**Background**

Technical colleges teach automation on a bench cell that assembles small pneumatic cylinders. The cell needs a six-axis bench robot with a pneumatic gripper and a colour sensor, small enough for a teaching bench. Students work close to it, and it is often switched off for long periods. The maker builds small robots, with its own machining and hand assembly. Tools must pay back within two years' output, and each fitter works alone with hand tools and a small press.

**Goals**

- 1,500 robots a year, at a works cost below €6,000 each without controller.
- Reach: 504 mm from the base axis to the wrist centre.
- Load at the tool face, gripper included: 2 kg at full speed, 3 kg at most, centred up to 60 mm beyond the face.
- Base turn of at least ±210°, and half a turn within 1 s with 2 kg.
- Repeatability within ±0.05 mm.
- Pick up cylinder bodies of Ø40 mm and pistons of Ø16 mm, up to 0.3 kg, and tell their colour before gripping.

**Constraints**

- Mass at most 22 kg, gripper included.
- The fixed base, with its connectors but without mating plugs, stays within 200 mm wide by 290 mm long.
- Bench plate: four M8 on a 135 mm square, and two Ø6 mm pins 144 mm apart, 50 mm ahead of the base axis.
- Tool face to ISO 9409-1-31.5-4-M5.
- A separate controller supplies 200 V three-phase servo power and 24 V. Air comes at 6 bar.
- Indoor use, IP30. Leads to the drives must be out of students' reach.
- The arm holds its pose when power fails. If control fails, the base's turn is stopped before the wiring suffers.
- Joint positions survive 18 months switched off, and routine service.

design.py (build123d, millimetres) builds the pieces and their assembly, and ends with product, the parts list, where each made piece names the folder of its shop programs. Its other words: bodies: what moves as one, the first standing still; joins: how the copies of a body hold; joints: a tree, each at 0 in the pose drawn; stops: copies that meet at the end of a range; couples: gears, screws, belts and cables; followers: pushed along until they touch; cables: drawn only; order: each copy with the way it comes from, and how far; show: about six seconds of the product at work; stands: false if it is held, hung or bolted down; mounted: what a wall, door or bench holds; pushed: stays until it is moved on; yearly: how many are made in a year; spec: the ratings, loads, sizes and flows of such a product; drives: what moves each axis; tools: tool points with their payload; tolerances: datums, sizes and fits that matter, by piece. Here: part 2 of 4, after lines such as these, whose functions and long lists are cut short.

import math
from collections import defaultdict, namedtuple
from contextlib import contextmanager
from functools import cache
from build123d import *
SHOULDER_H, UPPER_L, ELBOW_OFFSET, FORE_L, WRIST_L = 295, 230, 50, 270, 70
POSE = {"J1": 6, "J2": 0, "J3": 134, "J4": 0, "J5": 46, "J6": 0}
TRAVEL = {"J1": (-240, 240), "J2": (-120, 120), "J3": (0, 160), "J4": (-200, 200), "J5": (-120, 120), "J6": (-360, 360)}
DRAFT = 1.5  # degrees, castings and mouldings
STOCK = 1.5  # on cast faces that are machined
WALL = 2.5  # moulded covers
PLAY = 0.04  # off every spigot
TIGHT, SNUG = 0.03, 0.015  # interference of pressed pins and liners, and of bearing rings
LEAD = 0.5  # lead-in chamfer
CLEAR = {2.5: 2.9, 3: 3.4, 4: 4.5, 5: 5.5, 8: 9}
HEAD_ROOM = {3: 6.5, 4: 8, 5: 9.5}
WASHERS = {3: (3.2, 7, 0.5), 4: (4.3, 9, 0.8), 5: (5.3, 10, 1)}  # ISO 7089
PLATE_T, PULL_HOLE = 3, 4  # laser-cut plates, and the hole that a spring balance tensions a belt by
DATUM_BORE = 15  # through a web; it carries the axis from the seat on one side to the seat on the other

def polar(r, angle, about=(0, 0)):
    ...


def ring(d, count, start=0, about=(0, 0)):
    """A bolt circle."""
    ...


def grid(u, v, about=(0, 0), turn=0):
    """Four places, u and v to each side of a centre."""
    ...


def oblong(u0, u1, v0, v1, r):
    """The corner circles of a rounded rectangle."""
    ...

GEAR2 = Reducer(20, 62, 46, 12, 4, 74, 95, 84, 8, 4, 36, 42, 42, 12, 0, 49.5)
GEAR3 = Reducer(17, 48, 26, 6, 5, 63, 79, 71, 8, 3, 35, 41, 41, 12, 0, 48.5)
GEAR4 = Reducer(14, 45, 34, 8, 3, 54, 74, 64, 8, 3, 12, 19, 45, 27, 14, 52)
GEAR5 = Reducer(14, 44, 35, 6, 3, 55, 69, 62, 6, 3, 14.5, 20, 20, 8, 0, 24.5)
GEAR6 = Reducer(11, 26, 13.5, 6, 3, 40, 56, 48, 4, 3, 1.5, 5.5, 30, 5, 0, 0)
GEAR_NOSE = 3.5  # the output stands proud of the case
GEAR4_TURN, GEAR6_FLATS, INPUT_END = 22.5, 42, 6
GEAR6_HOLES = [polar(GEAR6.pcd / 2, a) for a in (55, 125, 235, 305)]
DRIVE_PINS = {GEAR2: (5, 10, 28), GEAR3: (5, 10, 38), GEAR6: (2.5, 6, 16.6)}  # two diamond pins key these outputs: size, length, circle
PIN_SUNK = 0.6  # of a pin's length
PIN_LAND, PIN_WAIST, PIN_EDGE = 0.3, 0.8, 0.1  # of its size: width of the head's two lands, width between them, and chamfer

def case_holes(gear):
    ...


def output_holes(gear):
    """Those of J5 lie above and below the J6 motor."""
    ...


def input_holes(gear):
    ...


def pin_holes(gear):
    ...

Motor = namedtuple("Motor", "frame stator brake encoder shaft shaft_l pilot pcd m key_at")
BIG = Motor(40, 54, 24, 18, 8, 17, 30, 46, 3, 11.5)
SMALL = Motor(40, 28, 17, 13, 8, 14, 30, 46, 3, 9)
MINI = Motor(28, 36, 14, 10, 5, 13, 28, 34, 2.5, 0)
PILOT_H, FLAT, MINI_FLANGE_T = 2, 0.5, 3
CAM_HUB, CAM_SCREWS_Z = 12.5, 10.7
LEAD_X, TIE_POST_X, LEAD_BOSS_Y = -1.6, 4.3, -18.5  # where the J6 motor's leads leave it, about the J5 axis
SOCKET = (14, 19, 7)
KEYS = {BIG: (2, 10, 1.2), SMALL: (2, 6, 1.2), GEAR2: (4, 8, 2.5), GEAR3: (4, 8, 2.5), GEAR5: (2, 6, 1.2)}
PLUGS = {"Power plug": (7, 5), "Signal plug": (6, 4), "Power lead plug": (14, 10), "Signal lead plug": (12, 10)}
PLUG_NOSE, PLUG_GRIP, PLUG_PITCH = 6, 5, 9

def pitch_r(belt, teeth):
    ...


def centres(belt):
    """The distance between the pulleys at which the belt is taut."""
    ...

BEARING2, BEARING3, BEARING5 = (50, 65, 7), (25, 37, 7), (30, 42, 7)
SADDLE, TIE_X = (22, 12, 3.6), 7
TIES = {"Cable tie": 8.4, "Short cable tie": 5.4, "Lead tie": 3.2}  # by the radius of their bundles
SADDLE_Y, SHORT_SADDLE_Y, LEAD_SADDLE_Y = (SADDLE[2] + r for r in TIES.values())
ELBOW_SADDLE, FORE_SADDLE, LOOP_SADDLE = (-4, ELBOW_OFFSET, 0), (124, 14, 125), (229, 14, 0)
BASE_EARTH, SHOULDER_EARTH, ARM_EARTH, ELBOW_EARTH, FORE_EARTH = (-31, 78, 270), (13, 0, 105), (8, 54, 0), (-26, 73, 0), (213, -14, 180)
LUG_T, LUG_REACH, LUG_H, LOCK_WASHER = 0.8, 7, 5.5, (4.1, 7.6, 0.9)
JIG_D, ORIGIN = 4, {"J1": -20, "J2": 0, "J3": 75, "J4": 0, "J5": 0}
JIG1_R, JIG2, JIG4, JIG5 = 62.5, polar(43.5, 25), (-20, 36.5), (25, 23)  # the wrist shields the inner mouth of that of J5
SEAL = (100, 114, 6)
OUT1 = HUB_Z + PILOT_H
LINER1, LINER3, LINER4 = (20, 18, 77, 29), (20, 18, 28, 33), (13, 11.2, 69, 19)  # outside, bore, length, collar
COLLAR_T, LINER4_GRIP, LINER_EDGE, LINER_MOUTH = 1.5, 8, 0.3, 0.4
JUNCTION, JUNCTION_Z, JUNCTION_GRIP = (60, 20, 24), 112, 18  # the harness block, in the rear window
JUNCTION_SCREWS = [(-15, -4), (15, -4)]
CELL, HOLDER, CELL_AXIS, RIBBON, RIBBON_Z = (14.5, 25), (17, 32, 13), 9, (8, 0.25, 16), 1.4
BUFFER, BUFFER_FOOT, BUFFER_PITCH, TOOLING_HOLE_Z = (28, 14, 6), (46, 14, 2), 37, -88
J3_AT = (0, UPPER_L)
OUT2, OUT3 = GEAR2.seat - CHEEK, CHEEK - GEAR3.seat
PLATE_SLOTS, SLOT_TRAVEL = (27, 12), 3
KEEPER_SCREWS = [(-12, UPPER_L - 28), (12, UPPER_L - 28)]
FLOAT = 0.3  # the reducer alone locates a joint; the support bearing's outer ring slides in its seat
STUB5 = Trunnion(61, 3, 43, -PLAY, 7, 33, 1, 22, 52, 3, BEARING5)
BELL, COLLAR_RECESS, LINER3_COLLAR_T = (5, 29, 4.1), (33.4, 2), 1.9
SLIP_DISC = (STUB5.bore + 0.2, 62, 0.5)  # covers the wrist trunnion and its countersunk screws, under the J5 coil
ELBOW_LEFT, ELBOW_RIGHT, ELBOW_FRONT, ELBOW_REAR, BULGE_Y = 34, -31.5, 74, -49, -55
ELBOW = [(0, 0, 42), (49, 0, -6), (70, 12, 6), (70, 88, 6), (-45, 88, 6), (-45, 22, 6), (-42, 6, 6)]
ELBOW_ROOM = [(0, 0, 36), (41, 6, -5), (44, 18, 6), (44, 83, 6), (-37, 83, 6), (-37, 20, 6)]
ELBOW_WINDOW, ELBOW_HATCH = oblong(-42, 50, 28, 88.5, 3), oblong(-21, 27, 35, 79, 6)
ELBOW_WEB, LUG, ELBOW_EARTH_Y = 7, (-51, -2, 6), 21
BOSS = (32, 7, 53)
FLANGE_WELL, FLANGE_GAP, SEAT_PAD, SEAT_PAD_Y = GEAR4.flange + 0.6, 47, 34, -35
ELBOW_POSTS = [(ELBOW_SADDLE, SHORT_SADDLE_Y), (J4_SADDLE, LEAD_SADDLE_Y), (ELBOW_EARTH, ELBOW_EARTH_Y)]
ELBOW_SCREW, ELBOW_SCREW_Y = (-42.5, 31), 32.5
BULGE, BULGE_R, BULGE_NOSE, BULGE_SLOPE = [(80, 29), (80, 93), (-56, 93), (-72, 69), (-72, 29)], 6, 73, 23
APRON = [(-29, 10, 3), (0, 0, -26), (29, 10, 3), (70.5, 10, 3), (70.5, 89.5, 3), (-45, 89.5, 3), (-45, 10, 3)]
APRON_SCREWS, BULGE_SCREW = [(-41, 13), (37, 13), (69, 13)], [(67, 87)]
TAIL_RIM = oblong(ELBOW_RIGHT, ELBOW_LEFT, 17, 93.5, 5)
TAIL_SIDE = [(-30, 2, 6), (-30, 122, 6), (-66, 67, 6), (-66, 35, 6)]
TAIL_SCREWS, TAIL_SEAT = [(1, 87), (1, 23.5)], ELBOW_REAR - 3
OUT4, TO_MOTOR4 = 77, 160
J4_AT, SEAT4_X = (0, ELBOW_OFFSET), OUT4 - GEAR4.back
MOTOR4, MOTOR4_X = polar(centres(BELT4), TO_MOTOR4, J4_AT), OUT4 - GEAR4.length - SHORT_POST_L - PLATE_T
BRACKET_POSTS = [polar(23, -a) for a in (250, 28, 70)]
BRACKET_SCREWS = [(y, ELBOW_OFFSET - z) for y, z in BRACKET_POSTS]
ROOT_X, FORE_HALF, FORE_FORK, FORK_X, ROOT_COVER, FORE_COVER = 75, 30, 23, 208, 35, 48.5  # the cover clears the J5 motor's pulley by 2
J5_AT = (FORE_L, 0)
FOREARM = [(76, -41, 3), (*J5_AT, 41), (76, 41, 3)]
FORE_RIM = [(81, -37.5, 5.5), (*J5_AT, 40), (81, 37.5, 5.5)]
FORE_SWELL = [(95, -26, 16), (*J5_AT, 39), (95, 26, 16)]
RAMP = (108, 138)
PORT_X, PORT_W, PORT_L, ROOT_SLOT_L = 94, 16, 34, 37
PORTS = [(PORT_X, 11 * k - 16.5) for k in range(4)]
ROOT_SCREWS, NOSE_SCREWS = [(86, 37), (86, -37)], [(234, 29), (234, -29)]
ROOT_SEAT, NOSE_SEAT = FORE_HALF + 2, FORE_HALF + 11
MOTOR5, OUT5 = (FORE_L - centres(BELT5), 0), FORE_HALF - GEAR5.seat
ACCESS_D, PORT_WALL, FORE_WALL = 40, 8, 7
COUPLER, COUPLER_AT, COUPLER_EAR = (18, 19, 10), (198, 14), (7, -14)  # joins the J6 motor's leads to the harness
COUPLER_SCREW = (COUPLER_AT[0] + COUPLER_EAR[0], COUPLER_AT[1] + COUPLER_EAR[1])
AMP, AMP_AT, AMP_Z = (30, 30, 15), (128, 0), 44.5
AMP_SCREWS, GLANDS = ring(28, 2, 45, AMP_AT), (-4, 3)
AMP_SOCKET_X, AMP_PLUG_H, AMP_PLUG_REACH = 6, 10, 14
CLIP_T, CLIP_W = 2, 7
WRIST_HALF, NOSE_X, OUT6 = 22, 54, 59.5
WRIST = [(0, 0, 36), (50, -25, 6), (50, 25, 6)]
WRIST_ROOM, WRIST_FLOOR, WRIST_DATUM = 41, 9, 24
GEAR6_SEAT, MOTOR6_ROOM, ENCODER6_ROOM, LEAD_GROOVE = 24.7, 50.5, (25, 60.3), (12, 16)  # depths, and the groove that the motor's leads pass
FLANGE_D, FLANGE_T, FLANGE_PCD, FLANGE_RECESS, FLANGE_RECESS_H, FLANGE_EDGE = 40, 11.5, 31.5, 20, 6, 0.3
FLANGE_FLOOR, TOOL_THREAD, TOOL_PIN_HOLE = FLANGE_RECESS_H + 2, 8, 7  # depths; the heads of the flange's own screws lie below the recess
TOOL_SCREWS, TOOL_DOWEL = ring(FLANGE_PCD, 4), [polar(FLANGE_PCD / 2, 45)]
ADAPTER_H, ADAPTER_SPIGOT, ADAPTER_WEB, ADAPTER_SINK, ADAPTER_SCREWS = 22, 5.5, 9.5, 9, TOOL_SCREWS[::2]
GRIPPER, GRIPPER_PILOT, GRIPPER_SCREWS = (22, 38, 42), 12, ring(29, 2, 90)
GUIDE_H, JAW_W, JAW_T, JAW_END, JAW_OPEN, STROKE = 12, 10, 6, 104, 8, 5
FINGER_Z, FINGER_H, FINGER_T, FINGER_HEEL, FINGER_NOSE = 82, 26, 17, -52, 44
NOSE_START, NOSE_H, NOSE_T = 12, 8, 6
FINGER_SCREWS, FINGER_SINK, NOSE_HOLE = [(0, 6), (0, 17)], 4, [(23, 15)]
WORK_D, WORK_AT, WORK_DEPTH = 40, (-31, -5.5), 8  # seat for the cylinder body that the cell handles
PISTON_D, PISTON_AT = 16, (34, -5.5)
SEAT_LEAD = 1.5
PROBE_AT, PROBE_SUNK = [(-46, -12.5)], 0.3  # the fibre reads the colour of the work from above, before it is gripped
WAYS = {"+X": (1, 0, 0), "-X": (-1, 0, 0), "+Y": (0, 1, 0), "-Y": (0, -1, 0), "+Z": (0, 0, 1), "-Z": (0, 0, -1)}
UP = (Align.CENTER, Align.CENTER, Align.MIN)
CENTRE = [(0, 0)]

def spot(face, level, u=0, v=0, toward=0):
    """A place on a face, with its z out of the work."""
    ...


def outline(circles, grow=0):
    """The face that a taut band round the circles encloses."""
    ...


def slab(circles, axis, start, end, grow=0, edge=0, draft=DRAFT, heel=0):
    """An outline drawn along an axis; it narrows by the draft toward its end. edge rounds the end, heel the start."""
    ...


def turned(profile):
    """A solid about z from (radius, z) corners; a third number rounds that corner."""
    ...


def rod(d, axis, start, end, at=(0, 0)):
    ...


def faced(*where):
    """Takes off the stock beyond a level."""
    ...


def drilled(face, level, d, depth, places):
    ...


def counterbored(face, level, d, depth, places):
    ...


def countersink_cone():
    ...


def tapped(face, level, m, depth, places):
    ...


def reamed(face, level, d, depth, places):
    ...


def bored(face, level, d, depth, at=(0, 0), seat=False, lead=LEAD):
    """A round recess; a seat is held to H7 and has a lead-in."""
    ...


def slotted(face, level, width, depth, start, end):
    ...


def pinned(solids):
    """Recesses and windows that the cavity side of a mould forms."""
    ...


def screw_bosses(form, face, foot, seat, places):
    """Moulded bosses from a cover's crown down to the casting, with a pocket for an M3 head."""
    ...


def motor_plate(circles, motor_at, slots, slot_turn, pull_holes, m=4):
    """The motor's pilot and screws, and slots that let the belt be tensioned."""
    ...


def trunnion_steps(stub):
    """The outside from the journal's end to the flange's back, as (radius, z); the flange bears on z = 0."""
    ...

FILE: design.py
def make_elbow_liner():
    """Its bell mouth stands 1 proud of the keeper, and its other end 1.5 past the trunnion."""
    outside, bore, length, collar = LINER3
    radius, mouth, high = BELL
    with BuildPart() as tube:
        Cylinder(outside / 2 + TIGHT, length, align=UP)
        chamfer(tube.faces().sort_by(Axis.Z)[-1].edges(), LINER_EDGE)
        Cylinder(mouth / 2, high, align=UP)
        with Locations((0, 0, high)):
            Cylinder(collar / 2, LINER3_COLLAR_T, align=UP)
        Hole(bore / 2)
        chamfer(tube.faces().sort_by(Axis.Z)[-1].inner_wires()[0].edges(), LINER_MOUTH)
        fillet(tube.faces().sort_by(Axis.Z)[0].inner_wires()[0].edges(), radius)
    return tube.part


def make_trunnion_keeper():
    with BuildPart() as keeper:
        with BuildSketch():
            add(outline([*[(*p, 6) for p in KEEPER_SCREWS], (*J3_AT, 20)]))
            with Locations(J3_AT):
                Circle(15, mode=Mode.SUBTRACT)
            with Locations(*KEEPER_SCREWS):
                Circle(CLEAR[4] / 2, mode=Mode.SUBTRACT)
        extrude(amount=PLATE_T)
    return keeper.part


# Elbow


def elbow_form():
    with BuildPart() as elbow:
        add(slab(ELBOW, "Y", 0, ELBOW_LEFT, edge=4))
        add(slab(ELBOW, "Y", 0, ELBOW_RIGHT - STOCK))
        add(slab([LUG, (-36, -2, 11)], "Y", 0, ELBOW_LEFT - 1, edge=1))
        r, high, start = BOSS
        add(spot("+X", 0, ELBOW_LEFT + high - r, ELBOW_OFFSET) * turned([(0, start - 1), (r - high - 1, start), (r, start + 2, 3), (r, ELBOW_FRONT + 0.8), (0, ELBOW_FRONT + 1.6)]))
        add(slab(oblong(SEAT4_X - 12, SEAT4_X + 5, ELBOW_OFFSET - SEAT_PAD / 2 - STOCK, ELBOW_OFFSET + SEAT_PAD / 2 + STOCK, 2), "Y", ELBOW_RIGHT, SEAT_PAD_Y))
        add(slab([(0, 0, GEAR3.body / 2 - 0.5)], "Y", ELBOW_LEFT, OUT3 + 4, edge=2, draft=3), mode=Mode.SUBTRACT)
    return elbow.part

def elbow_core():
    with BuildPart() as core:
        add(slab(ELBOW_ROOM, "Y", ELBOW_RIGHT + 9, ELBOW_LEFT - 5, edge=3, draft=0))
        add(rod(GEAR3.body + 13, "Y", OUT3 - ELBOW_WEB - 1, ELBOW_LEFT), mode=Mode.SUBTRACT)
        for at, level in ELBOW_POSTS:
            add(slab([(*at[:2], 6)], "Y", ELBOW_LEFT, level - 1), mode=Mode.SUBTRACT)
        add(slab(ELBOW_WINDOW, "Y", ELBOW_RIGHT - 15, -8, draft=0))
        add(slab(ELBOW_HATCH, "X", ELBOW_REAR - 18, -38, draft=0))
        add(rod(BEARING3[1] - 6, "Y", ELBOW_RIGHT - 15, 0))
        add(rod(41, "X", MOTOR4_X, ELBOW_FRONT, J4_AT))
        add(rod(GEAR4.body - 2 * STOCK, "X", 40, ELBOW_FRONT, J4_AT))
        add(rod(FLANGE_WELL - 2 * STOCK, "X", SEAT4_X + STOCK, ELBOW_FRONT + 18, J4_AT))
        add(slab(oblong(ELBOW_RIGHT - 10, 0, ELBOW_OFFSET - FLANGE_GAP / 2, ELBOW_OFFSET + FLANGE_GAP / 2, 3), "X", SEAT4_X + STOCK, ELBOW_FRONT + 18, draft=0))
    return core.part


def make_elbow():
    with BuildPart() as elbow:
        add(elbow_form())
        add(elbow_core(), mode=Mode.SUBTRACT)
        low, high = ELBOW_OFFSET - SEAT_PAD / 2, ELBOW_OFFSET + SEAT_PAD / 2
        for round_the_pad in ((-400, 400, -400, low), (-400, 400, high, 400), (-400, -30, low - 15, high + 15)):
            faced("-Y", ELBOW_RIGHT, round_the_pad)
        bored("-Y", ELBOW_RIGHT, BEARING3[1], BEARING3[2] + 3, seat=True)
        bored("-Y", OUT3 - ELBOW_WEB - 2, GEAR3.out_pcd + 10.5, 2)
        bored("-Y", OUT3 - ELBOW_WEB, DATUM_BORE, ELBOW_WEB + 4.5, seat=True)
        tapped("-Y", ELBOW_RIGHT, 3, 7, APRON_SCREWS + BULGE_SCREW)
        for at, level in ELBOW_POSTS:
            counterbored("-Y", level - 1, 12, 1, [at[:2]])
            tapped("-Y", level, 4, 8.5, [at[:2]])
        bored("+Y", ELBOW_LEFT, GEAR3.body + 2, ELBOW_LEFT - OUT3 - 2.5)
        bored("+Y", OUT3 + 2.5, GEAR3.out, 2.5, seat=True)
        drilled("+Y", OUT3, CLEAR[GEAR3.out_m], ELBOW_WEB + 2, output_holes(GEAR3))
        reamed("+Y", OUT3, DRIVE_PINS[GEAR3][0], ELBOW_WEB + 2, pin_holes(GEAR3))
        drilled("-Y", 0, 5, ELBOW_LEFT - 12, [LUG[:2]])
        reamed("+Y", ELBOW_LEFT, JIG_D, 13, [LUG[:2]])
        counterbored("+Y", ELBOW_LEFT, HEAD_ROOM[3], ELBOW_LEFT - ELBOW_SCREW_Y, [ELBOW_SCREW])
        tapped("+Y", ELBOW_SCREW_Y, 3, 7.5, [ELBOW_SCREW])
        faced("+X", ELBOW_FRONT)
        bored("+X", ELBOW_FRONT, FLANGE_WELL, ELBOW_FRONT - SEAT4_X, J4_AT)
        bored("+X", SEAT4_X, GEAR4.body, 9, J4_AT, seat=True)
        tapped("+X", SEAT4_X, 3, 9, [(y, ELBOW_OFFSET + z) for y, z in case_holes(GEAR4)])
        reamed("+X", ELBOW_FRONT, JIG_D, 26, [(JIG4[0], ELBOW_OFFSET + JIG4[1])])
        faced("-X", ELBOW_REAR, (-50, 50, 10, 100))
        tapped("-X", ELBOW_REAR, 3, 11, TAIL_SCREWS)
        drilled("-X", ELBOW_REAR, 8, 8, BRACKET_SCREWS[:1])  # for the driver
    return elbow.part


@cache
def elbow_side_cover_form(inset=0):
    """Over the J4 motor, with a nose that slopes down to the joint."""
    with BuildPart(mode=Mode.PRIVATE) as form:
        with BuildSketch():
            Polygon(*BULGE, align=None)
            offset(amount=-inset, kind=Kind.INTERSECTION)
        extrude(amount=ELBOW_RIGHT - BULGE_Y, taper=DRAFT)
        split(bisect_by=Plane(Pos(BULGE_NOSE, 0, inset) * Rot(0, -90 - BULGE_SLOPE, 0)).offset(inset))
        rim, *_, crown = form.faces().sort_by(Axis.Z)
        fillet(form.edges() - crown.edges() - rim.edges(), BULGE_R - inset)
        fillet(form.faces().sort_by(Axis.Z)[-1].edges(), 5 - inset)
    return Plane.XZ.offset(-ELBOW_RIGHT - inset) * form.part


def apron():
    return slab(APRON, "Y", ELBOW_RIGHT, ELBOW_RIGHT - WALL)


def flange_relief():  # for the J4 unit
    return slab(oblong(SEAT4_X - 2, OUT4 - GEAR4.seat + 2, BULGE[0][1] + 0.5, ELBOW_OFFSET, 2), "Y", ELBOW_RIGHT, ELBOW_RIGHT - 1.5, draft=30)


def make_elbow_side_cover():
    with BuildPart() as cover:
        add([elbow_side_cover_form(), apron()])
        add(elbow_side_cover_form(WALL), mode=Mode.SUBTRACT)
        add(flange_relief(), mode=Mode.SUBTRACT)
        countersink = turned([(0, 0), *countersink_cone(), (CLEAR[3] / 2, -WALL), (0, -WALL)])
        pinned([spot("-Y", ELBOW_RIGHT - WALL, *p) * countersink for p in APRON_SCREWS])
        screw_bosses(elbow_side_cover_form, "-Y", ELBOW_RIGHT, ELBOW_RIGHT - WALL, BULGE_SCREW)
    return cover.part


@cache
def elbow_rear_cover_form(inset=0):
    with BuildPart() as form:
        add(slab(TAIL_RIM, "X", ELBOW_REAR + inset, ELBOW_REAR - 30, grow=-inset))
        add(slab(TAIL_SIDE, "Y", -50, 50, grow=-inset, draft=0), mode=Mode.INTERSECT)
        crown = [edge for face in form.faces() if face.normal_at().X < -0.1 for edge in face.edges()]
        fillet([edge for edge in crown if crown.count(edge) == 1], 4 - inset)
    return form.part


def make_elbow_rear_cover():
    with BuildPart() as cover:
        add(elbow_rear_cover_form())
        add(elbow_rear_cover_form(WALL), mode=Mode.SUBTRACT)
        screw_bosses(elbow_rear_cover_form, "-X", ELBOW_REAR, TAIL_SEAT, TAIL_SCREWS)
    return cover.part


def make_roll_motor_bracket():
    low, *high = [(*p, 6) for p in BRACKET_SCREWS]
    corners = [(*p, 5) for p in grid(15, 16, MOTOR4)[:3]]
    return motor_plate([low, (*J4_AT, -15), *high, *corners], MOTOR4, BRACKET_SCREWS, TO_MOTOR4, [polar(22, 290, MOTOR4)], 3)


# Forearm


def forearm_form():
    with BuildPart() as forearm:
        for side in (1, -1):
            add(slab(FOREARM, "Y", 0, side * (FORE_HALF + STOCK)))
            add(slab(oblong(AMP_AT[0] - 17, AMP_AT[0] + 17, 36, AMP_Z + STOCK, 2), "Y", 0, side * 16))
    return forearm.part


def forearm_core():
    with BuildPart() as core:
        wall = FORK_X - 6
        add(slab([(95.5, -25, 8), (130, -29, 8), (wall - 8, -27, 8), (wall - 8, 27, 8), (130, 29, 8), (95.5, 25, 8)], "Y", 6 - FORE_HALF, FORE_HALF - FORE_WALL, edge=3, heel=3, draft=0))
        add(slab(oblong(80, 106, -40, 40, 2), "Y", FORE_HALF - PORT_WALL - 1, FORE_HALF, draft=0), mode=Mode.SUBTRACT)
        add(slab([(*p, 4) for p in grid(17 + SLOT_TRAVEL / 2, 17, MOTOR5)], "Y", 0, FORE_HALF + 15, draft=0))
        add(slab(oblong(112, wall - 6, -27, 27, 8), "Y", -FORE_HALF - 15, 0, draft=0))
        add(rod(ACCESS_D, "X", wall - 5, FORK_X + 5))  # the driver reaches the root screws through here
        add(slab(oblong(FORK_X, FORE_L + 60, -FORE_FORK, FORE_FORK, 2), "Z", -55, 55, draft=0))
    return core.part


def make_forearm():
    with BuildPart() as forearm:
        add(forearm_form())
        add(forearm_core(), mode=Mode.SUBTRACT)
        through = FORE_HALF - FORE_FORK + 1
        faced("-Y", -FORE_HALF)
        bored("-Y", -FORE_HALF, STUB5.pilot, through, J5_AT, seat=True)
        slotted("-Y", -FORE_HALF, PORT_W, 2 * FORE_HALF - PORT_WALL, (PORT_X, -ROOT_SLOT_L / 2), (PORT_X, ROOT_SLOT_L / 2))
        tapped("-Y", -FORE_HALF, 3, through + 0.5, ROOT_SCREWS + NOSE_SCREWS + ring(STUB5.pcd, 4, 45, J5_AT))
        tapped("-Y", -FORE_HALF, 3, 7, [COUPLER_SCREW])
        tapped("-Y", -FORE_HALF, 4, through + 1, [LOOP_SADDLE[:2], FORE_EARTH[:2]])
        reamed("-Y", -FORE_HALF, JIG_D, through, [(FORE_L + JIG5[0], JIG5[1])])
        faced("+Y", FORE_HALF)
        bored("+Y", FORE_HALF, GEAR5.body, through, J5_AT, seat=True)
        tapped("+Y", FORE_HALF, 3, through + 0.5, ROOT_SCREWS + NOSE_SCREWS + ring(GEAR5.pcd, GEAR5.n, 0, J5_AT))
        tapped("+Y", FORE_HALF, 4, through + 1, grid(*PLATE_SLOTS, MOTOR5, 90) + [FORE_SADDLE[:2]])
        tapped("+Y", FORE_HALF, 5, PORT_WALL + 2, PORTS)  # M5 air ports
        faced("-X", ROOT_X)
        bored("-X", ROOT_X, GEAR4.out, OUT4 - ROOT_X, seat=True)
        counterbored("-X", OUT4, LINER4[3] + 1, COLLAR_T + 0.2, CENTRE)
        reamed("-X", OUT4, LINER4[0], 11, CENTRE)
        drilled("-X", OUT4, CLEAR[3], 11, output_holes(GEAR4))
        reamed("-X", ROOT_X, JIG_D, 6, [JIG4])
        faced("+Z", AMP_Z)
        tapped("+Z", AMP_Z, 3, 12, AMP_SCREWS)
    return forearm.part


@cache
def forearm_cover_form(inset=0):
    """Low over the root, and swelling over motor, belt and wrist."""
    start, end = RAMP
    slope = (FORE_COVER - ROOT_COVER) / (end - start)
    with BuildPart() as form:
        add(slab(FORE_SWELL, "Y", FORE_HALF + 1, FORE_COVER - inset, grow=-inset, edge=7 - inset, draft=10))
        split(bisect_by=Plane((start, ROOT_COVER, 0), z_dir=(slope, -1, 0)).offset(inset))
        add(slab(FORE_RIM, "Y", FORE_HALF - inset, ROOT_COVER - inset, grow=-inset, edge=2 - inset / 2))
    return form.part


def make_forearm_cover():
    with BuildPart() as cover:
        add(forearm_cover_form())
        add(forearm_cover_form(WALL), mode=Mode.SUBTRACT)
        screw_bosses(forearm_cover_form, "+Y", FORE_HALF, ROOT_SEAT, ROOT_SCREWS)
        screw_bosses(forearm_cover_form, "+Y", FORE_HALF, NOSE_SEAT, NOSE_SCREWS)
        pinned([slab([(PORT_X, side * PORT_L / 2, 7) for side in (1, -1)], "Y", ROOT_COVER, ROOT_COVER - WALL, draft=3)])
    return cover.part


# Wrist


def wrist_form():
    with BuildPart() as wrist:
        for side in (1, -1):
            add(slab(WRIST, "Y", 0, side * WRIST_HALF, edge=4))
    return wrist.part


def wrist_core():
    with BuildPart() as core:
        add(rod(WRIST_ROOM - 3, "Y", -WRIST_HALF - 15, WRIST_FLOOR - STOCK))
        add(rod(MINI.frame - 3, "X", 0, NOSE_X))
        add(rod(GEAR6.body - 3, "X", NOSE_X - GEAR6_SEAT + 2, NOSE_X + 18))
    return core.part


def make_wrist_housing():
    with BuildPart() as wrist:
        add(wrist_form())
        add(wrist_core(), mode=Mode.SUBTRACT)
        bored("-Y", -WRIST_HALF, BEARING5[1], BEARING5[2] + FLOAT, seat=True)
        bored("-Y", BEARING5[2] - WRIST_HALF, WRIST_ROOM, WRIST_HALF - BEARING5[2] + WRIST_FLOOR)
        bored("-Y", WRIST_FLOOR, WRIST_DATUM, WRIST_HALF - WRIST_FLOOR + 0.5, seat=True)
        reamed("-Y", -WRIST_HALF, JIG_D, 5, [JIG5])
        bored("+Y", WRIST_HALF, GEAR5.body + 1, WRIST_HALF - OUT5 - 2.5)
        bored("+Y", OUT5 + 2.5, GEAR5.out, 2.5, seat=True)
        drilled("+Y", OUT5, CLEAR[3], OUT5 - WRIST_FLOOR + 1, output_holes(GEAR5))
        faced("+X", NOSE_X)
        bored("+X", NOSE_X, GEAR6.body, GEAR6_SEAT, seat=True)
        slotted("+X", NOSE_X - GEAR6_SEAT, MINI.frame + 1.5, 6, *ring(GEAR6.body - MINI.frame - 1.8, 2, 90))
        counterbored("+X", NOSE_X - GEAR6_SEAT, *LEAD_GROOVE, [(0.2 - MINI.frame / 2, 0)])
        counterbored("+X", NOSE_X - GEAR6_SEAT, MINI.frame + 1, MOTOR6_ROOM, CENTRE)
        counterbored("+X", NOSE_X - GEAR6_SEAT, *ENCODER6_ROOM, CENTRE)
        tapped("+X", NOSE_X, 3, 7.5, GEAR6_HOLES)
    return wrist.part


def make_tool_flange():
    """The tool face is z = 0; it mates to ISO 9409-1-31.5-4-M5."""
    with BuildPart() as flange:
        with Locations((0, 0, -FLANGE_T)):
            Cylinder((FLANGE_D - PLAY / 2) / 2, FLANGE_T, align=UP)
            Cylinder(GEAR6.out / 2, OUT6 + FLANGE_T - WRIST_L, align=UP, mode=Mode.SUBTRACT)
        Cylinder(FLANGE_RECESS / 2, 2 * FLANGE_FLOOR, mode=Mode.SUBTRACT)
        ends = flange.faces().sort_by(Axis.Z)
        chamfer(ends[0].edges() + ends[-1].edges(), FLANGE_EDGE)
        tapped("+Z", 0, 5, TOOL_THREAD, TOOL_SCREWS)
        reamed("+Z", 0, 5, TOOL_PIN_HOLE, TOOL_DOWEL)  # 5 H7; the pin belongs to the tool
        drilled("+Z", -FLANGE_FLOOR, CLEAR[3], 3.5, output_holes(GEAR6))
        reamed("+Z", -FLANGE_FLOOR, DRIVE_PINS[GEAR6][0], 3.5, pin_holes(GEAR6))
    return flange.part


# Hand


def make_gripper_adapter():
    with BuildPart() as adapter:
        Cylinder(FLANGE_D / 2, ADAPTER_H, align=UP)
        chamfer(adapter.edges().filter_by(GeomType.CIRCLE), LEAD)
        with Locations((0, 0, -ADAPTER_SPIGOT)):
            Cylinder((FLANGE_RECESS - PLAY) / 2, ADAPTER_SPIGOT, align=UP)
        chamfer(adapter.faces().sort_by(Axis.Z)[0].edges(), LEAD)
        for hole, mouth in zip(ADAPTER_SCREWS, ring(FLANGE_D + 12, 2)):
            slotted("+Z", ADAPTER_H, HEAD_ROOM[5], ADAPTER_H - ADAPTER_WEB, mouth, hole)
        bored("+Z", ADAPTER_H, GRIPPER_PILOT, PILOT_H + 0.5, seat=True)
        drilled("-Z", 0, CLEAR[5], ADAPTER_WEB + 1, ADAPTER_SCREWS)
        drilled("+Z", ADAPTER_H, CLEAR[4], ADAPTER_H - ADAPTER_SINK + 1, GRIPPER_SCREWS)
        counterbored("-Z", 0, HEAD_ROOM[4], ADAPTER_SINK, GRIPPER_SCREWS)
        reamed("-Z", 0, 5 - TIGHT, 6, TOOL_DOWEL)
    return adapter.part


FINGER_PLAN = [(FINGER_HEEL, 0), (FINGER_NOSE, 0), (FINGER_NOSE, NOSE_T), (NOSE_START, FINGER_T), (FINGER_HEEL, FINGER_T)]
FINGER_SLOPE = [(NOSE_START, 0), (FINGER_NOSE, FINGER_H - NOSE_H)]


def finger(side):
    """The gripping face is y = 0; side is 1 or -1."""
    inner, outer = ("-Y", "+Y")[::side]
    with BuildPart() as part:
        with BuildSketch():
            Polygon(*[(x, side * y) for x, y in FINGER_PLAN][::side], align=None)
        extrude(amount=FINGER_H)
        with BuildSketch(Plane.XZ):
            Polygon(FINGER_SLOPE[0], (FINGER_NOSE, 0), FINGER_SLOPE[1], align=None)
        extrude(amount=FINGER_T, both=True, mode=Mode.SUBTRACT)
        for d, (x, y), depth in ((WORK_D, WORK_AT, WORK_DEPTH), (PISTON_D, PISTON_AT, WORK_DEPTH - 2)):
            bored("+Z", FINGER_H, d, depth, (x, side * y), seat=True, lead=SEAT_LEAD)
        slotted(inner, 0, JAW_W + PLAY, JAW_T, (0, -2), (0, FINGER_H + 2))
        drilled(outer, side * FINGER_T, CLEAR[3], FINGER_T - JAW_T + 1, FINGER_SCREWS)
        counterbored(outer, side * FINGER_T, HEAD_ROOM[3], FINGER_SINK, FINGER_SCREWS)
        drilled(inner, 0, CLEAR[3], FINGER_T - 2, NOSE_HOLE)
        if side < 0:
            drilled("+Z", FINGER_H, 3.3, 18, PROBE_AT)  # for the fibre head's sleeve
            tapped("-Z", 0, 4, 10, PROBE_AT)
    return part.part


def make_sensor_finger():
    return finger(-1)


def make_plain_finger():
    return finger(1)


# Bought units


def pierce(z0, z1, d, places):
    add([rod(d, "Z", z0, z1, p) for p in places], mode=Mode.SUBTRACT)


def flatten(r, z0, z1):
    """The flat on a shaft of radius r, on its +x side."""
    add(Pos(r - FLAT, -r, z0) * Solid.make_box(2, 2 * r, z1 - z0), mode=Mode.SUBTRACT)


def keyway(size, r, z):
    """In a shaft of radius r, on its -x side."""
    side, length, sunk = size
    return slab([(0, z + k * (length - side) / 2, side / 2) for k in (1, -1)], "X", sunk - r, sunk - r - side, draft=0)


def parallel_key(size):
    side, length, _ = size
    with BuildPart() as key:
        with BuildSketch():
            SlotOverall(length, side)
        extrude(amount=side)
        chamfer(key.faces().sort_by(Axis.Z)[0].edges() + key.faces().sort_by(Axis.Z)[-1].edges(), 0.2)
    return key.part


def raceway(r, z):
    return [(r, z - 1), (r + 1, z), (r, z + 1)]


def cup_r(gear):
    """A frame size is the pitch circle in tenths of an inch."""
    return gear.size * 2.54 / 2


def grease_port(gear):
    """Between two screws of the flange; the other units are greased for life."""
    return [polar(gear.pcd / 2, 180 + 180 / gear.n)] * (gear in (GEAR2, GEAR3, GEAR5))


def make_grease_nipple():
    with BuildPart() as nipple:
        add([turned([(0, -3), (1.5, -3), (1.5, 2), (1.1, 2.5), (1.8, 3.3), (1.2, 4.5), (0, 4.5)]), hexagon(5, 0, 1.8)])
        pierce(-3, 3.5, 1, CENTRE)
    return nipple.part


def reducer_case(gear):
    """Circular spline and the outer race of the crossed roller bearing."""
    inner, cup, hole, disc = gear.out / 2 + 0.05, cup_r(gear) + 0.05, gear.shaft / 2 + 0.05, 0.42 * gear.length + 0.3
    with BuildPart() as case:
        add(rod(gear.body - PLAY / 2, "Z", GEAR_NOSE, gear.length))
        chamfer(case.edges().filter_by(GeomType.CIRCLE), LEAD)
        add(rod(gear.flange, "Z", gear.seat, gear.back))
        add(turned([(0, GEAR_NOSE), (inner, GEAR_NOSE), *raceway(inner, GEAR_NOSE + 1.5), (inner, disc), (cup, disc), (cup, gear.length - 2.5),
                    (hole, gear.length - 2.5), (hole, gear.length), (0, gear.length)]), mode=Mode.SUBTRACT)
        pierce(gear.seat, gear.back, CLEAR[gear.m], case_holes(gear))
        if gear is GEAR4:
            pierce(gear.length - 7, gear.length, 3, BRACKET_POSTS)
        for x, y in grease_port(gear):
            pierce(gear.length - 4.2, gear.length, 3, [(x, y)])
            add(Solid.make_cylinder(0.5, gear.pcd / 4, Plane((x, y, gear.length - 3.5), z_dir=(-x, -y, 0))), mode=Mode.SUBTRACT)
    return case.part


def reducer_output(gear):
    """Output flange, inner race and flexspline cup."""
    r, cup, disc, rim, hole = (gear.out - PLAY / 2) / 2, cup_r(gear), 0.42 * gear.length, gear.length - 3, gear.bore / 2
    with BuildPart() as output:
        add(turned([(hole, 0), (r - 0.3, 0), (r, 0.3), *raceway(r, GEAR_NOSE + 1.5), (r, disc), (cup, disc), (cup, rim), (cup - 0.5, rim), (cup - 0.5, disc + 0.4), (hole, disc + 0.4)]))
        pierce(0, 2 * gear.out_m, gear.out_m, output_holes(gear))
        if gear in DRIVE_PINS:
            d, length, _ = DRIVE_PINS[gear]
            pierce(0, PIN_SUNK * length, d - SNUG, pin_holes(gear))
    return output.part


def reducer_input(gear, belt):
    """The wave generator on its shaft: a hollow one is tapped for its pulley, a solid one has a shoulder, a keyway and a flat."""
    r, cam, hole, half = gear.shaft / 2, cup_r(gear) - 0.6, gear.bore / 2, belt.width / 2 + 0.5
    front, rear, end = 0.8 * gear.length - 3, gear.length - 3, gear.length + INPUT_END if gear.bore else gear.belt_at + half
    with BuildPart() as shaft:
        add(turned([(hole, 0.46 * gear.length), (r, 0.46 * gear.length), (r, front), (cam, front), (cam, rear), (r, rear), (r, end - 0.3), (r - 0.3, end), (hole, end)]))
        if gear.bore:
            pierce(end - 4.5, end, 3, input_holes(gear))
        else:
            add(rod(gear.shaft + 3, "Z", gear.length + 0.3, gear.belt_at - half))
            flatten(r, gear.belt_at - half, end)
            add(keyway(KEYS[gear], r, gear.belt_at), mode=Mode.SUBTRACT)
    return shaft.part


def make_tool_reducer_case():
    gear = GEAR6
    inner, body, disc = gear.out / 2 + 0.05, (gear.body - PLAY / 2) / 2, 0.42 * gear.length - 0.3
    with BuildPart() as case:
        add(turned([(inner, gear.seat), *raceway(inner, GEAR_NOSE + 1.5), (inner, disc), (MINI.pilot / 2, disc), (MINI.pilot / 2, gear.length),
                    (body - LEAD, gear.length), (body, gear.length - LEAD), (body, gear.back), (gear.flange / 2, gear.back), (gear.flange / 2, gear.seat)]))
        Box(GEAR6_FLATS, 2 * gear.flange, 3 * gear.length, mode=Mode.INTERSECT)
        pierce(gear.seat, gear.back, CLEAR[gear.m], GEAR6_HOLES)
        pierce(gear.length - 6, gear.length, MINI.m, ring(MINI.pcd, 2, 90))
    return case.part


def make_tool_wave_generator():
    """Its hub has two set screws at right angles, one of them on the shaft's flat."""
    with BuildPart() as cam:
        with BuildSketch(Plane.XY.offset(3)):
            Ellipse(cup_r(GEAR6) - 0.6, cup_r(GEAR6) - 1)
        extrude(amount=5)
        add(rod(CAM_HUB, "Z", 3, MINI.shaft_l + 0.5))
        pierce(3, MINI.shaft_l + 0.5, MINI.shaft, CENTRE)
        add([rod(3, axis, 0, CAM_HUB, (0, CAM_SCREWS_Z)) for axis in "XY"], mode=Mode.SUBTRACT)
    return cam.part


def frame_section(motor):
    with BuildSketch(mode=Mode.PRIVATE) as section:
        Circle(motor.frame / 2 if motor is MINI else 26)
        if motor is not MINI:
            Rectangle(motor.frame, motor.frame, mode=Mode.INTERSECT)
    return section.sketch


@cache
def motor_stator(motor):
    """Frame, windings and both ball bearings; the flange bears on z = 0."""
    with BuildPart() as stator:
        extrude(frame_section(motor), -motor.stator)
        Cylinder((motor.pilot - PLAY / 2) / 2, PILOT_H, align=UP)
        if motor is MINI:
            add(slab([(*p, motor.frame / 2 + 0.3) for p in ring(GEAR6.body - motor.frame - 1.4, 2, 90)], "Z", -MINI_FLANGE_T, 0, draft=0))
            pierce(-MINI_FLANGE_T, 0, CLEAR[motor.m], ring(motor.pcd, 2, 90))
            leads, post = [(0, x + GEAR6.length - OUT6) for x in (LEAD_X + 1, TIE_POST_X)]
            add(slab([(*leads, 3.6), (*post, 3.6)], "X", -10, LEAD_BOSS_Y, draft=0))
            add(rod(3, "X", LEAD_BOSS_Y, LEAD_BOSS_Y + 7, post), mode=Mode.SUBTRACT)
        else:
            pierce(-7, 0, motor.m, ring(motor.pcd, 2, 45))
        pierce(-motor.stator, PILOT_H, motor.shaft + 0.05, CENTRE)
        pierce(5 - motor.stator, -7, motor.frame / 2 + 0.6, CENTRE)
    return stator.part


@cache
def motor_rotor(motor):
    """Shaft, magnets, brake disc and code disc."""
    tail = -motor.stator - motor.brake
    with BuildPart() as rotor:
        add(rod(motor.shaft, "Z", tail - 5, motor.shaft_l))
        chamfer(rotor.faces().sort_by(Axis.Z)[-1].edges(), 0.3)
        add(rod(motor.frame / 2, "Z", 5.3 - motor.stator, -7.3))
        add(rod(motor.frame / 2, "Z", tail - 5, tail - 4))
        add(rod(motor.frame - 10, "Z", tail + 3.2, tail + 5.8))
        flatten(motor.shaft / 2, PILOT_H + 0.5, motor.shaft_l)
        if motor in KEYS:
            add(keyway(KEYS[motor], motor.shaft / 2, motor.key_at), mode=Mode.SUBTRACT)
    return rotor.part


@cache
def motor_brake(motor):
    tail = -motor.stator - motor.brake
    with BuildPart() as brake:
        extrude(Pos(0, 0, tail) * frame_section(motor), motor.brake)
        pierce(tail, -motor.stator, motor.shaft + 1, CENTRE)
        pierce(tail + 3, tail + 6, motor.frame - 9, CENTRE)
    return brake.part


def motor_end(motor):
    return -motor.stator - motor.brake - motor.encoder


def plug_nose(name, grip=0):
    """One corner is cut off as a key; the socket's face is z = 0."""
    wide, high = ((size + grip) / 2 for size in PLUGS[name])
    return Solid.extrude(Face(Wire.make_polygon([(-wide, -high), (wide, -high), (wide, high - 1.5), (wide - 1.5, high), (-wide, high)])), (0, 0, -PLUG_NOSE))


def plug(name):
    with BuildPart() as body:
        Box(*[size + 1.5 for size in PLUGS[name]], PLUG_GRIP, align=UP)
        add(plug_nose(name, TIGHT))
    return body.part


def socketed(sockets):
    add([place * plug_nose(name) for name, place in sockets], mode=Mode.SUBTRACT)


def socket_pair(face, level, z):
    """One socket for phases, earth and brake, and one for the encoder."""
    return [(name, spot(face, level, side * PLUG_PITCH / 2, z)) for name, side in (("Power plug", 1), ("Signal plug", -1))]


def socket_corner(motor):
    """The arm motor's sockets stand behind its encoder, and the wrist motor's are sunk in its side."""
    return (-SOCKET[0] / 2, motor_end(motor) - SOCKET[2]) if motor is BIG else (-17, motor_end(motor))


def motor_sockets(motor):
    x, z = socket_corner(motor)
    return socket_pair("-X", x, z + SOCKET[2] / 2) * (motor is not MINI)

@cache
def motor_encoder(motor):
    tail, end = -motor.stator - motor.brake, motor_end(motor)
    with BuildPart() as encoder:
        add(rod(motor.frame * 0.85, "Z", end, tail))
        chamfer(encoder.faces().sort_by(Axis.Z)[0].edges(), 1)
        pierce(tail - 6, tail, motor.frame * 0.7, CENTRE)
        if motor is not MINI:
            x, z = socket_corner(motor)
            with Locations((x + SOCKET[0] / 2, 0, z)):
                Box(*SOCKET, align=UP)
            socketed(motor_sockets(motor))
    return encoder.part


def pulley(belt, shaft):
    """Only a motor's pulley has flanges, so that the reducer's slides into the belt; the belt's middle is z = 0."""
    flanged = isinstance(shaft, Motor)
    teeth = belt.driver if flanged else belt.driven
    r, face, rim = pitch_r(belt, teeth) - 0.127 * belt.pitch, belt.width + 1, belt.pitch / 2 - 0.5
    with BuildPart() as wheel:
        with BuildSketch():
            Circle(r)
            with PolarLocations(r, teeth):
                Polygon((0.2, -0.4 * belt.pitch), (0.2, 0.4 * belt.pitch), (-belt.depth, 0.19 * belt.pitch), (-belt.depth, -0.19 * belt.pitch), align=None, mode=Mode.SUBTRACT)
        extrude(amount=face / 2, both=True)
        if flanged:
            add([rod(round(2 * r + 4), "Z", side * face / 2, side * (face / 2 + rim)) for side in (1, -1)])
        if shaft in KEYS:
            side, _, sunk = KEYS[shaft]
            pierce(-face, face, shaft.shaft, CENTRE)
            Box(shaft.shaft / 2 + side - sunk + 0.1, side, 2 * face, align=(Align.MAX, Align.CENTER, Align.CENTER), mode=Mode.SUBTRACT)
            add(rod(3, "X", 0, r + 1), mode=Mode.SUBTRACT)
        else:
            pierce(-face, face, shaft.bore, CENTRE)
            pierce(-face, shaft.length + INPUT_END - shaft.belt_at, shaft.shaft + PLAY / 2, CENTRE)
            pierce(-face, face, CLEAR[3], input_holes(shaft))
    return wheel.part


def toothed_belt(belt):
    """The reducer's pulley is at the origin, the motor's on +x."""
    span, large, small = centres(belt), pitch_r(belt, belt.driven), pitch_r(belt, belt.driver)
    slant = math.degrees(math.acos((large - small) / span))
    wrap, run, length = large * math.radians(180 - slant), span * math.sin(math.radians(slant)), belt.pitch * belt.teeth

    def along(s, out):
        s = (s + length / 2) % length - length / 2
        if abs(s) < wrap:
            x, y = polar(large + out, 180 - math.degrees(abs(s) / large))
        elif abs(s) < wrap + run:
            x, y = polar(abs(s) - wrap, slant - 90, polar(large + out, slant))
        else:
            x, y = polar(small + out, math.degrees((length / 2 - abs(s)) / small), (span, 0))
        return x, math.copysign(y, s)

    land, tip = -0.127 * belt.pitch, -0.127 * belt.pitch - 0.92 * belt.depth
    teeth = [along((k + f) * belt.pitch, out) for k in range(belt.teeth) for f, out in ((-0.32, land), (-0.15, tip), (0.15, tip), (0.32, land))]
    with BuildPart() as loop:
        back = outline([(0, 0, large), (span, 0, small)], 0.27 * belt.pitch).outer_wire()
        extrude(Pos(0, 0, -belt.width / 2) * Face(back, [Wire.make_polygon(teeth)]), belt.width, dir=(0, 0, 1))
    return loop.part


def bearing_ring(size, outer):
    """The inner ring is drawn with the balls, which run in the outer ring's groove."""
    bore, outside, width = size
    race = (bore + 0.32 * (outside - bore)) / 2 + 0.03 * outer
    seat, edge = (outside / 2, outside / 2 - 0.3) if outer else (bore / 2, bore / 2 + 0.3)
    return turned([(race, 0), *raceway(race, width / 2), (race, width), (edge, width), (seat, width - 0.3), (seat, 0.3), (edge, 0)])


def make_waist_seal():
    shaft, bore, w = SEAL[0] / 2, SEAL[1] / 2, SEAL[2]
    return turned([(bore, 0.5), (bore, w), (shaft + 1.5, w), (shaft + 1.4, 4), (shaft, 1.8), (shaft + 1.4, 0.4), (shaft + 2.6, 0.8), (shaft + 2.4, 4.3), (bore - 2, 4.3), (bore - 2, 0), (bore - 0.5, 0)])


def hexagon(across, z0, z1):
    return Solid.extrude(Face(Wire.make_polygon([(*p, z0) for p in ring(across / math.cos(math.pi / 6), 6)])), (0, 0, z1 - z0))


@cache
def screw(size):
    """ISO 4762 cap, ISO 7380 button, ISO 10642 countersunk and ISO 4026 set screws."""
    standard, thread = size.split()
    m, length = map(float, thread[1:].split("x"))
    shank = [(0, -length), (0.38 * m, -length), (m / 2, 0.12 * m - length)]
    cap, key = {2.5: (4.5, 2), 3: (5.5, 2.5), 4: (7, 3), 5: (8.5, 4)}[m]
    head, key = {"ISO4762": ([(m / 2, 0), (cap / 2, 0), (cap / 2, 0.9 * m), (0.45 * cap, m), (0, m)], key),
                 "ISO7380": ([(m / 2, 0), (0.95 * m, 0), (0.95 * m, 0.08 * m), (0.86 * m, 0.22 * m), (0.39 * m, 0.55 * m), (0, 0.55 * m)], key - 0.5),
                 "ISO10642": ([(m / 2, -0.62 * m), (1.12 * m, 0), (0, 0)], key - 0.5),
                 "ISO4026": ([(m / 2, 0), (0, 0)], m / 2)}[standard]
    with BuildPart() as part:
        add(turned(shank + head))
        add(hexagon(key, head[-1][1] - m / 2, head[-1][1]), mode=Mode.SUBTRACT)
    return part.part


@cache
def dowel(d, length):
    return turned([(0, 0), (d / 2 - LEAD, 0), (d / 2, LEAD), (d / 2, length - LEAD), (d / 2 - LEAD, length), (0, length)])


def diamond_pin(gear):
    """A round shank, and a head that bears on two lands along x only."""
    d, length, _ = DRIVE_PINS[gear]
    r, head, edge, land, sunk = d / 2, (d - PLAY / 2) / 2, PIN_EDGE * d, PIN_LAND * d / 2, PIN_SUNK * length
    corner = math.sqrt(head**2 - land**2)
    with BuildPart() as pin:
        add(turned([(0, 0), (r - edge, 0), (r, edge), (r, sunk), (head, sunk), (head, length - edge), (head - edge, length), (0, length)]))
        with BuildSketch(Plane.XY.offset(sunk)):
            Polygon((-corner, land), (0, PIN_WAIST * r), (corner, land), (r, d), (-r, d), align=None)
            mirror(about=Plane.XZ)
        extrude(amount=length - sunk, mode=Mode.SUBTRACT)
    return pin.part


def washer(bore, outside, thick):
    return turned([(bore / 2, 0), (outside / 2, 0), (outside / 2, thick), (bore / 2, thick)])


def standoff(m, across, length):
    with BuildPart() as post:
        add([hexagon(across, 0, length), rod(m, "Z", -2 * m, 0)])
        pierce(length - 2.5 * m, length, m, CENTRE)
    return post.part


def make_buffer():
    with BuildPart() as pad:
        with Locations((0, 0, BUFFER_FOOT[2])):
            Box(*BUFFER, align=UP)
        fillet(pad.faces().sort_by(Axis.Z)[-1].edges(), 1)
    return pad.part


def make_buffer_foot():
    with BuildPart() as foot:
        Box(*BUFFER_FOOT, align=UP)
        fillet(foot.edges().filter_by(Axis.Z), 2)
        pierce(0, BUFFER_FOOT[2], CLEAR[3], ring(BUFFER_PITCH, 2))
    return foot.part


COUPLING_H, HOSE, TUBE = 12, 4, 3  # hoses run outside the arm, tubes inside


def air_coupling(tube):
    """Round body with a stepped bore."""
    bore = tube / 2 + 0.05
    return turned([(1.1, -3.5), (2.1, -3.5), (2.5, -3.1), (2.5, 0), (4.5, 0), (4.5, 9.5), (4, 10), (3, 10), (3, 11), (4.2, 11), (4.2, COUPLING_H), (bore, COUPLING_H), (bore, 1), (1.1, 1)])


def receptacle(rings):
    with BuildPart() as shell:
        add(turned([(0, -14), (10, -14), (10, -8), (12.5, -8), (12.5, 0), (11.5, 0), (11.5, 20), (10, 20), (10, 8), (0, 8)]))
        add(hexagon(28, 0, 4))
        add([rod(1, "Z", 8, 16, p) for d, count in rings for p in ring(d, count)])
        with Locations((0, 9.6, 8)):
            Box(2, 1.6, 11, align=UP)  # key
    return shell.part


BLOCK_SOCKETS = [(name, spot("+Y", JUNCTION[1] / 2, x, SADDLE_Y, 90)) for name, x in zip(PLUGS, (12, -12, -22, 22))] + [("Signal plug", spot("+Z", JUNCTION[2], 25, -4))]
COUPLER_SOCKETS = [socket_pair(face, side * COUPLER[0] / 2, COUPLER[2] / 2) for face, side in (("-X", -1), ("+X", 1))]
HAND_SOCKETS = [("Signal plug", spot("-Z", -10, 0, -PORT_L / 2))]


def make_harness_block():
    """The head of the arm's harness. The J1 motor, the two leads of the connector box and the battery board plug into it."""
    with BuildPart() as block:
        Box(*JUNCTION, align=UP)
        chamfer(block.faces().sort_by(Axis.Z)[-1].edges(), 1)
        pierce(0, JUNCTION[2], CLEAR[3], JUNCTION_SCREWS)
        pierce(JUNCTION_GRIP, JUNCTION[2], HEAD_ROOM[3], JUNCTION_SCREWS)
        socketed(BLOCK_SOCKETS)
    return block.part


def make_lead_coupler():
    with BuildPart() as coupler:
        Box(*COUPLER, align=UP)
        add(slab([(2, -4, 4), (*COUPLER_EAR, 4)], "Z", 0, 2, draft=0))
        pierce(0, 2, CLEAR[3], [COUPLER_EAR])
        socketed(COUPLER_SOCKETS[0] + COUPLER_SOCKETS[1])
    return coupler.part


def make_cell_holder():
    with BuildPart() as holder:
        Box(*HOLDER, align=UP)
        add(rod(CELL[0], "Y", -CELL[1] / 2, CELL[1] / 2, (0, CELL_AXIS)), mode=Mode.SUBTRACT)
        with Locations((0, 0, CELL_AXIS)):
            Box(CELL[0] - 0.8, CELL[1], CELL_AXIS, align=UP, mode=Mode.SUBTRACT)  # the walls' lips snap over the cell
        with Locations(*[(0, side * (CELL[1] - 1) / 2, 2) for side in (1, -1)]):
            Box(HOLDER[0], 1, HOLDER[2], align=UP, mode=Mode.SUBTRACT)
        with Locations((0, 0, RIBBON_Z)):
            Box(HOLDER[0], RIBBON[0] + 1, HOLDER[2], align=UP, mode=Mode.SUBTRACT)
    return holder.part


def make_pull_ribbon():
    """One end is stuck to the holder's floor; it passes under the cell, and a pull on the other end lifts the cell out."""
    wide, thick, tab = RIBBON
    with BuildPart() as ribbon:
        Box(CELL[0] + 1, wide, thick, align=UP)
        with Locations(((CELL[0] + 1) / 2, 0, 0)):
            Box(thick, wide, CELL[0] + tab, align=UP)
    return ribbon.part


def make_cell():
    r, half = CELL[0] / 2, CELL[1] / 2
    return turned([(0, -half), (r, -half, 0.5), (r, half - 1, 0.5), (2.2, half - 1), (2.2, half), (0, half)])


def make_access_plug():
    r = ACCESS_D / 2
    return turned([(0, 0), (r - 1.5, 0), (r - 1.5, -10.5), (r - 0.6, -10.5), (r + 0.8, -6.8), (r - 0.1, -6.8), (r - 0.1, 0), (r + 1, 0), (r + 1, 1, 0.5), (0, 1)])


def make_cable_bush():
    r, grip = STUB5.bore / 2, SLIP_DISC[2] + STUB5.flange_t + trunnion_steps(STUB5)[0][1]
    return turned([(r - 1.3, 1.5, 1), (r - 1.3, -grip - 0.5), (r - 0.3, -grip - 0.5), (r + 0.5, 0.45 - grip), (r - 0.05, 1 - grip), (r - 0.05, 0), (r + 2, 0), (r + 2, 1.5)])


def make_tie_saddle():
    with BuildPart() as saddle:
        Box(*SADDLE, align=UP)
        fillet(saddle.edges().filter_by(Axis.Z), 2)
        pierce(0, SADDLE[2], 4.3, CENTRE)
        pierce(1.2, SADDLE[2], 8, CENTRE)
        with Locations((TIE_X, 0, 2)):
            Box(2.7, SADDLE[1], 1, mode=Mode.SUBTRACT)
    return saddle.part


def cable_tie(r):
    loop = [(SADDLE[1] / 2, 3, 0.5), (0, SADDLE[2] + r, r), (-SADDLE[1] / 2, 3, 0.5)]
    with BuildPart() as tie:
        add(slab(loop, "X", TIE_X - 1.25, TIE_X + 1.25, grow=1, draft=0))
        with Locations((TIE_X, -r - 2, SADDLE[2] + r)):
            Box(4.5, 3.5, 4.5)
        add(slab(loop, "X", 0, 2 * TIE_X, draft=0), mode=Mode.SUBTRACT)
    return tie.part


def make_post_tie():
    """Round the J6 motor's leads and the post beside them."""
    loop = [(LEAD_X, 0, TIES["Lead tie"]), (TIE_POST_X, 0, TIES["Lead tie"])]
    with BuildPart() as tie:
        add(slab(loop, "Z", -1.25, 1.25, grow=1, draft=0))
        with Locations((0, TIES["Lead tie"] + 2)):
            Box(4.5, 3.5, 4.5)
        add(slab(loop, "Z", -3, 3, draft=0), mode=Mode.SUBTRACT)
    return tie.part


def make_hand_socket():
    """Two keyed six-pole sockets in one body; the cover clamps its flange."""
    with BuildPart() as socket:
        for z0, z1, w, length in ((-10, 0, PORT_W - 0.2, ROOT_SLOT_L), (0, ROOT_COVER - FORE_HALF - WALL, PORT_W + 4, ROOT_SLOT_L), (0, 6, PORT_W - 3, PORT_L)):
            add(slab([(0, side * length / 2, w / 2) for side in (1, -1)], "Z", z0, z1, draft=0))
        with Locations((0, 10, 6), (0, -10, 6)):
            Box(8, 15, 12, mode=Mode.SUBTRACT)
        with Locations((4, 10, 6), (4, -10, 6)):
            Box(2, 2, 12, mode=Mode.SUBTRACT)
        socketed(HAND_SOCKETS)
    return socket.part


def make_hand_plug():
    with BuildPart() as plug:
        Box(8.04, 15, 6, align=UP)
        with Locations((4, 0, 0)):
            Box(1.8, 1.8, 6, align=UP)
        add(slab(oblong(-5.5, 5.5, -9, 9, 2), "Z", 6, 16, edge=1, draft=4))
    return plug.part


def make_amplifier():
    with BuildPart() as case:
        Box(*AMP, align=UP)
        fillet(case.edges().filter_by(Axis.Z), 2)
        pierce(0, AMP[2], 3.2, ring(28, 2, 45))
        add([rod(5, "X", 0, AMP[0] / 2 + 6, (y, AMP[2] / 2)) for y in GLANDS])  # fibre glands
        add(rod(8, "Y", 0, -AMP[1] / 2 - 4, (AMP_SOCKET_X, AMP[2] / 2)))  # M8 socket
    return case.part


def make_amplifier_plug():
    """Angled, so that its lead leaves along the forearm."""
    with BuildPart() as plug:
        add(turned([(4, 0), (5, 0), (5, AMP_PLUG_H + 4.5, 1), (0, AMP_PLUG_H + 4.5), (0, 4), (4, 4)]))
        add(spot("-X", 0, 0, AMP_PLUG_H) * Solid.make_cone(3.4, 2.8, AMP_PLUG_REACH))
    return plug.part


def make_fibre_head():
    """Its sleeve brings the fibres' ends out to the finger's face."""
    with BuildPart() as head:
        add([rod(3, "Z", PROBE_SUNK - FINGER_H, 0), rod(4, "Z", -8, 0), hexagon(7, 0, 2.5), rod(3.5, "Z", 2.5, 9)])
    return head.part


def p_clip(size):
    """Its foot reaches down into the pocket of the cover's screw."""
    with BuildPart() as clip:
        add(slab(oblong(-CLIP_W / 2, size.reach, -CLIP_W / 2, CLIP_W / 2, 1), "Z", 0, CLIP_T, draft=0))
        add(rod(5.9, "Z", -size.foot, 0))
        pierce(-size.foot, CLIP_T, 3.2, CENTRE)
        add(rod(size.outside, "Y", -CLIP_W / 2, CLIP_W / 2, (size.reach, size.axis)))
        add(rod(size.bore, "Y", -CLIP_W / 2, CLIP_W / 2, (size.reach, size.axis)), mode=Mode.SUBTRACT)
    return clip.part


def make_earth_lug():
    with BuildPart() as lug:
        add([slab([(0, 0, 4), (LUG_REACH, 0, 2.5)], "Z", 0, LUG_T, draft=0), rod(4.5, "Z", 0, LUG_H, (LUG_REACH, 0))])
        pierce(0, LUG_T, 4.3, CENTRE)
    return lug.part


GRIPPER_END = ADAPTER_H + GRIPPER[2]
GRIPPER_PORTS = [(8, ADAPTER_H + 14), (8, ADAPTER_H + 30)]


def jaw_slide(y0, y1, grow):
    """The T that runs in the gripper's guide."""
    head, stem = 8 + grow, JAW_W / 2 + grow
    z0, z1, z2 = GRIPPER_END + 2 - grow, GRIPPER_END + 8 + grow, GRIPPER_END + GUIDE_H + 1
    section = [(-head, z0), (head, z0), (head, z1), (stem, z1), (stem, z2), (-stem, z2), (-stem, z1), (-head, z1)]
    return Solid.extrude(Face(Wire.make_polygon([(x, y0, z) for x, z in section])), (0, y1 - y0, 0))


def make_gripper_body():
    thick, wide, _ = GRIPPER
    with BuildPart() as body:
        with Locations((0, 0, ADAPTER_H)):
            Box(*GRIPPER, align=UP)
        chamfer(body.edges().filter_by(Axis.Z), 1.5)
        add(rod(GRIPPER_PILOT - PLAY, "Z", ADAPTER_H - PILOT_H, ADAPTER_H))
        pierce(ADAPTER_H, GRIPPER_END, 3, grid(5, wide / 2 - 1))  # sensor grooves
        pierce(ADAPTER_H, ADAPTER_H + 9, 4, GRIPPER_SCREWS)
        pierce(ADAPTER_H + 10, GRIPPER_END - 6, 16, CENTRE)  # cylinder
        add([rod(5, "X", 0, thick / 2, p) for p in GRIPPER_PORTS], mode=Mode.SUBTRACT)
        add(rod(16, "Z", ADAPTER_H + 18, ADAPTER_H + 23))  # piston
    return body.part


def make_gripper_guide():
    with BuildPart() as guide:
        with Locations((0, 0, GRIPPER_END)):
            Box(*GRIPPER[:2], GUIDE_H, align=UP)
        chamfer(guide.edges().filter_by(Axis.Z), 1.5)
        add(jaw_slide(-JAW_OPEN - JAW_T - 3, JAW_OPEN + JAW_T + 3, 0.03), mode=Mode.SUBTRACT)
        with Locations((0, 0, GRIPPER_END)):
            Box(18, 2, GUIDE_H, align=UP)
    return guide.part


def make_gripper_jaw():
    with BuildPart() as jaw:
        add(jaw_slide(STROKE + 1, JAW_OPEN + JAW_T + 3, 0))
        with Locations((0, JAW_OPEN + JAW_T / 2, GRIPPER_END + GUIDE_H)):
            Box(JAW_W, JAW_T, JAW_END - GRIPPER_END - GUIDE_H, align=UP)
        add([rod(3, "Y", JAW_OPEN, JAW_OPEN + JAW_T, (x, FINGER_Z + z)) for x, z in FINGER_SCREWS], mode=Mode.SUBTRACT)
    return jaw.part


# Where the links stand

GROUND = Location()
WAIST = Rot(0, 0, POSE["J1"])
SHOULDER = WAIST * Pos(0, 0, SHOULDER_H)
UPPER = SHOULDER * Rot(0, POSE["J2"], 0)
ELBOW_AT = UPPER * Pos(0, 0, UPPER_L) * Rot(0, POSE["J3"] - 90, 0)
FORE = ELBOW_AT * Pos(0, 0, ELBOW_OFFSET) * Rot(POSE["J4"], 0, 0)
WRIST_AT = FORE * Pos(FORE_L, 0, 0) * Rot(0, POSE["J5"], 0)
HAND = WRIST_AT * spot("+X", WRIST_L, toward=90) * Rot(0, 0, POSE["J6"])
FLIP = Rot(180, 0, 0)

PLACES, BODIES, JOINS, JOINTS, COUPLES, DRIVES = defaultdict(list), defaultdict(list, base=[]), [], [], [], []


def heading(place, way=(0, 0, 1)):
    return [round(v, 6) for v in (place * Pos(*way)).position - place.position]


def last(piece):
    return f"{piece}-{len(PLACES[piece])}"


def placed(piece, body, place):
    PLACES[piece].append(place)
    BODIES[body].append(last(piece))
    return last(piece)


def step(copies, way, travel=60):
    return {"put": copies, "from": way, "travel": travel}


def put(piece, body, place, way=(0, 0, 1), travel=60):
    return step([placed(piece, body, place)], heading(place, way), travel)


def each(piece, body, places, travel=45):
    """Screws, pins and couplings come in along their own axis."""
    return step([placed(piece, body, p) for p in places], heading(places[0]), travel)


def on_washers(m, length, body, places, travel=45):
    # The washers go in first, and their screws follow through them
    return [each(f"Washer M{m}", body, places, travel), each(f"Screw M{m}x{length}", body, [p * Pos(0, 0, WASHERS[m][2]) for p in places], travel)]


def group(name, steps, way, travel):
    return [{"group": name, "steps": steps}, step(["@" + name], way, travel)]


def hinge(name, on, moves, place, way=(0, 0, 1), **more):
    JOINTS.append({"name": name, "type": "hinge", "on": on, "moves": moves, "at": list(place.position), "axis": heading(place, way), **more})


LINKS = ["base", "shoulder", "upper arm", "elbow", "forearm", "wrist", "hand"]
AXES = {"J1": (WAIST * Pos(0, 0, OUT1), "+Z"), "J2": (UPPER, "+Y"), "J3": (ELBOW_AT, "+Y"), "J4": (FORE * Pos(OUT4, 0, 0), "+X"), "J5": (WRIST_AT, "+Y"), "J6": (HAND, "+Z")}
for k, (axis, (place, way)) in enumerate(AXES.items()):
    hinge(axis, LINKS[k], LINKS[k + 1], place, WAYS[way], range=[end - POSE[axis] for end in TRAVEL[axis]])

# Ratio of the unit, then rated and peak torque (N m) and speed (deg/s) at the joint: the lesser of motor x gearing x 0.7 and the unit's rating
RATINGS = {"J1": (80, 34, 74, 250), "J2": (120, 52, 113, 187), "J3": (80, 22, 43, 275), "J4": (50, 5.4, 18, 412), "J5": (100, 5.4, 18, 450), "J6": (50, 3.3, 8.3, 720)}
MOTOR_NAMES = {BIG: "Arm motor", SMALL: "Wrist motor", MINI: "Tool motor"}


def servo(axis, motor, body, place):
    """The parts of one motor, and the drive that it gives."""
    name, (_, rated, peak, speed) = MOTOR_NAMES[motor], RATINGS[axis]
    fixed = [placed(f"{name} stator", body, place), placed(f"{name} encoder", body, ENCODERS[axis]), placed(f"{name} brake", body, place)]
    rotor = placed(f"{name} rotor", f"{axis} rotor", place * Rot(0, 0, ROTOR_TURN.get(axis, 0)))
    JOINTS.append({"name": f"{axis} rotor", "type": "hinge", "on": body, "moves": f"{axis} rotor", "at": list(place.position), "axis": heading(AXES[axis][0], WAYS[AXES[axis][1]])})
    DRIVES.append({"joint": axis, "by": [fixed[0], rotor], "rated": rated, "peak": peak, "speed": speed, "brake": True})
    return fixed + [rotor]


def reducer(axis, body, place, driven, output_place):
    """The parts of one strain wave unit; its case is on body, its output on driven."""
    parts = [placed(f"{axis} reducer case", body, place), placed(f"{axis} reducer output", driven, output_place), placed(f"{axis} wave generator", f"{axis} input", place)]
    JOINTS.append({"name": f"{axis} input", "type": "hinge", "on": body, "moves": f"{axis} input", "at": list(place.position), "axis": heading(AXES[axis][0], WAYS[AXES[axis][1]])})
    sense = -1 if LINKS.index(driven) > LINKS.index(body) else 1
    COUPLES.append({"follows": f"{axis} input", "drive": axis, "ratio": sense * RATINGS[axis][0], "between": parts[:0:-1], "unit": True})
    return parts
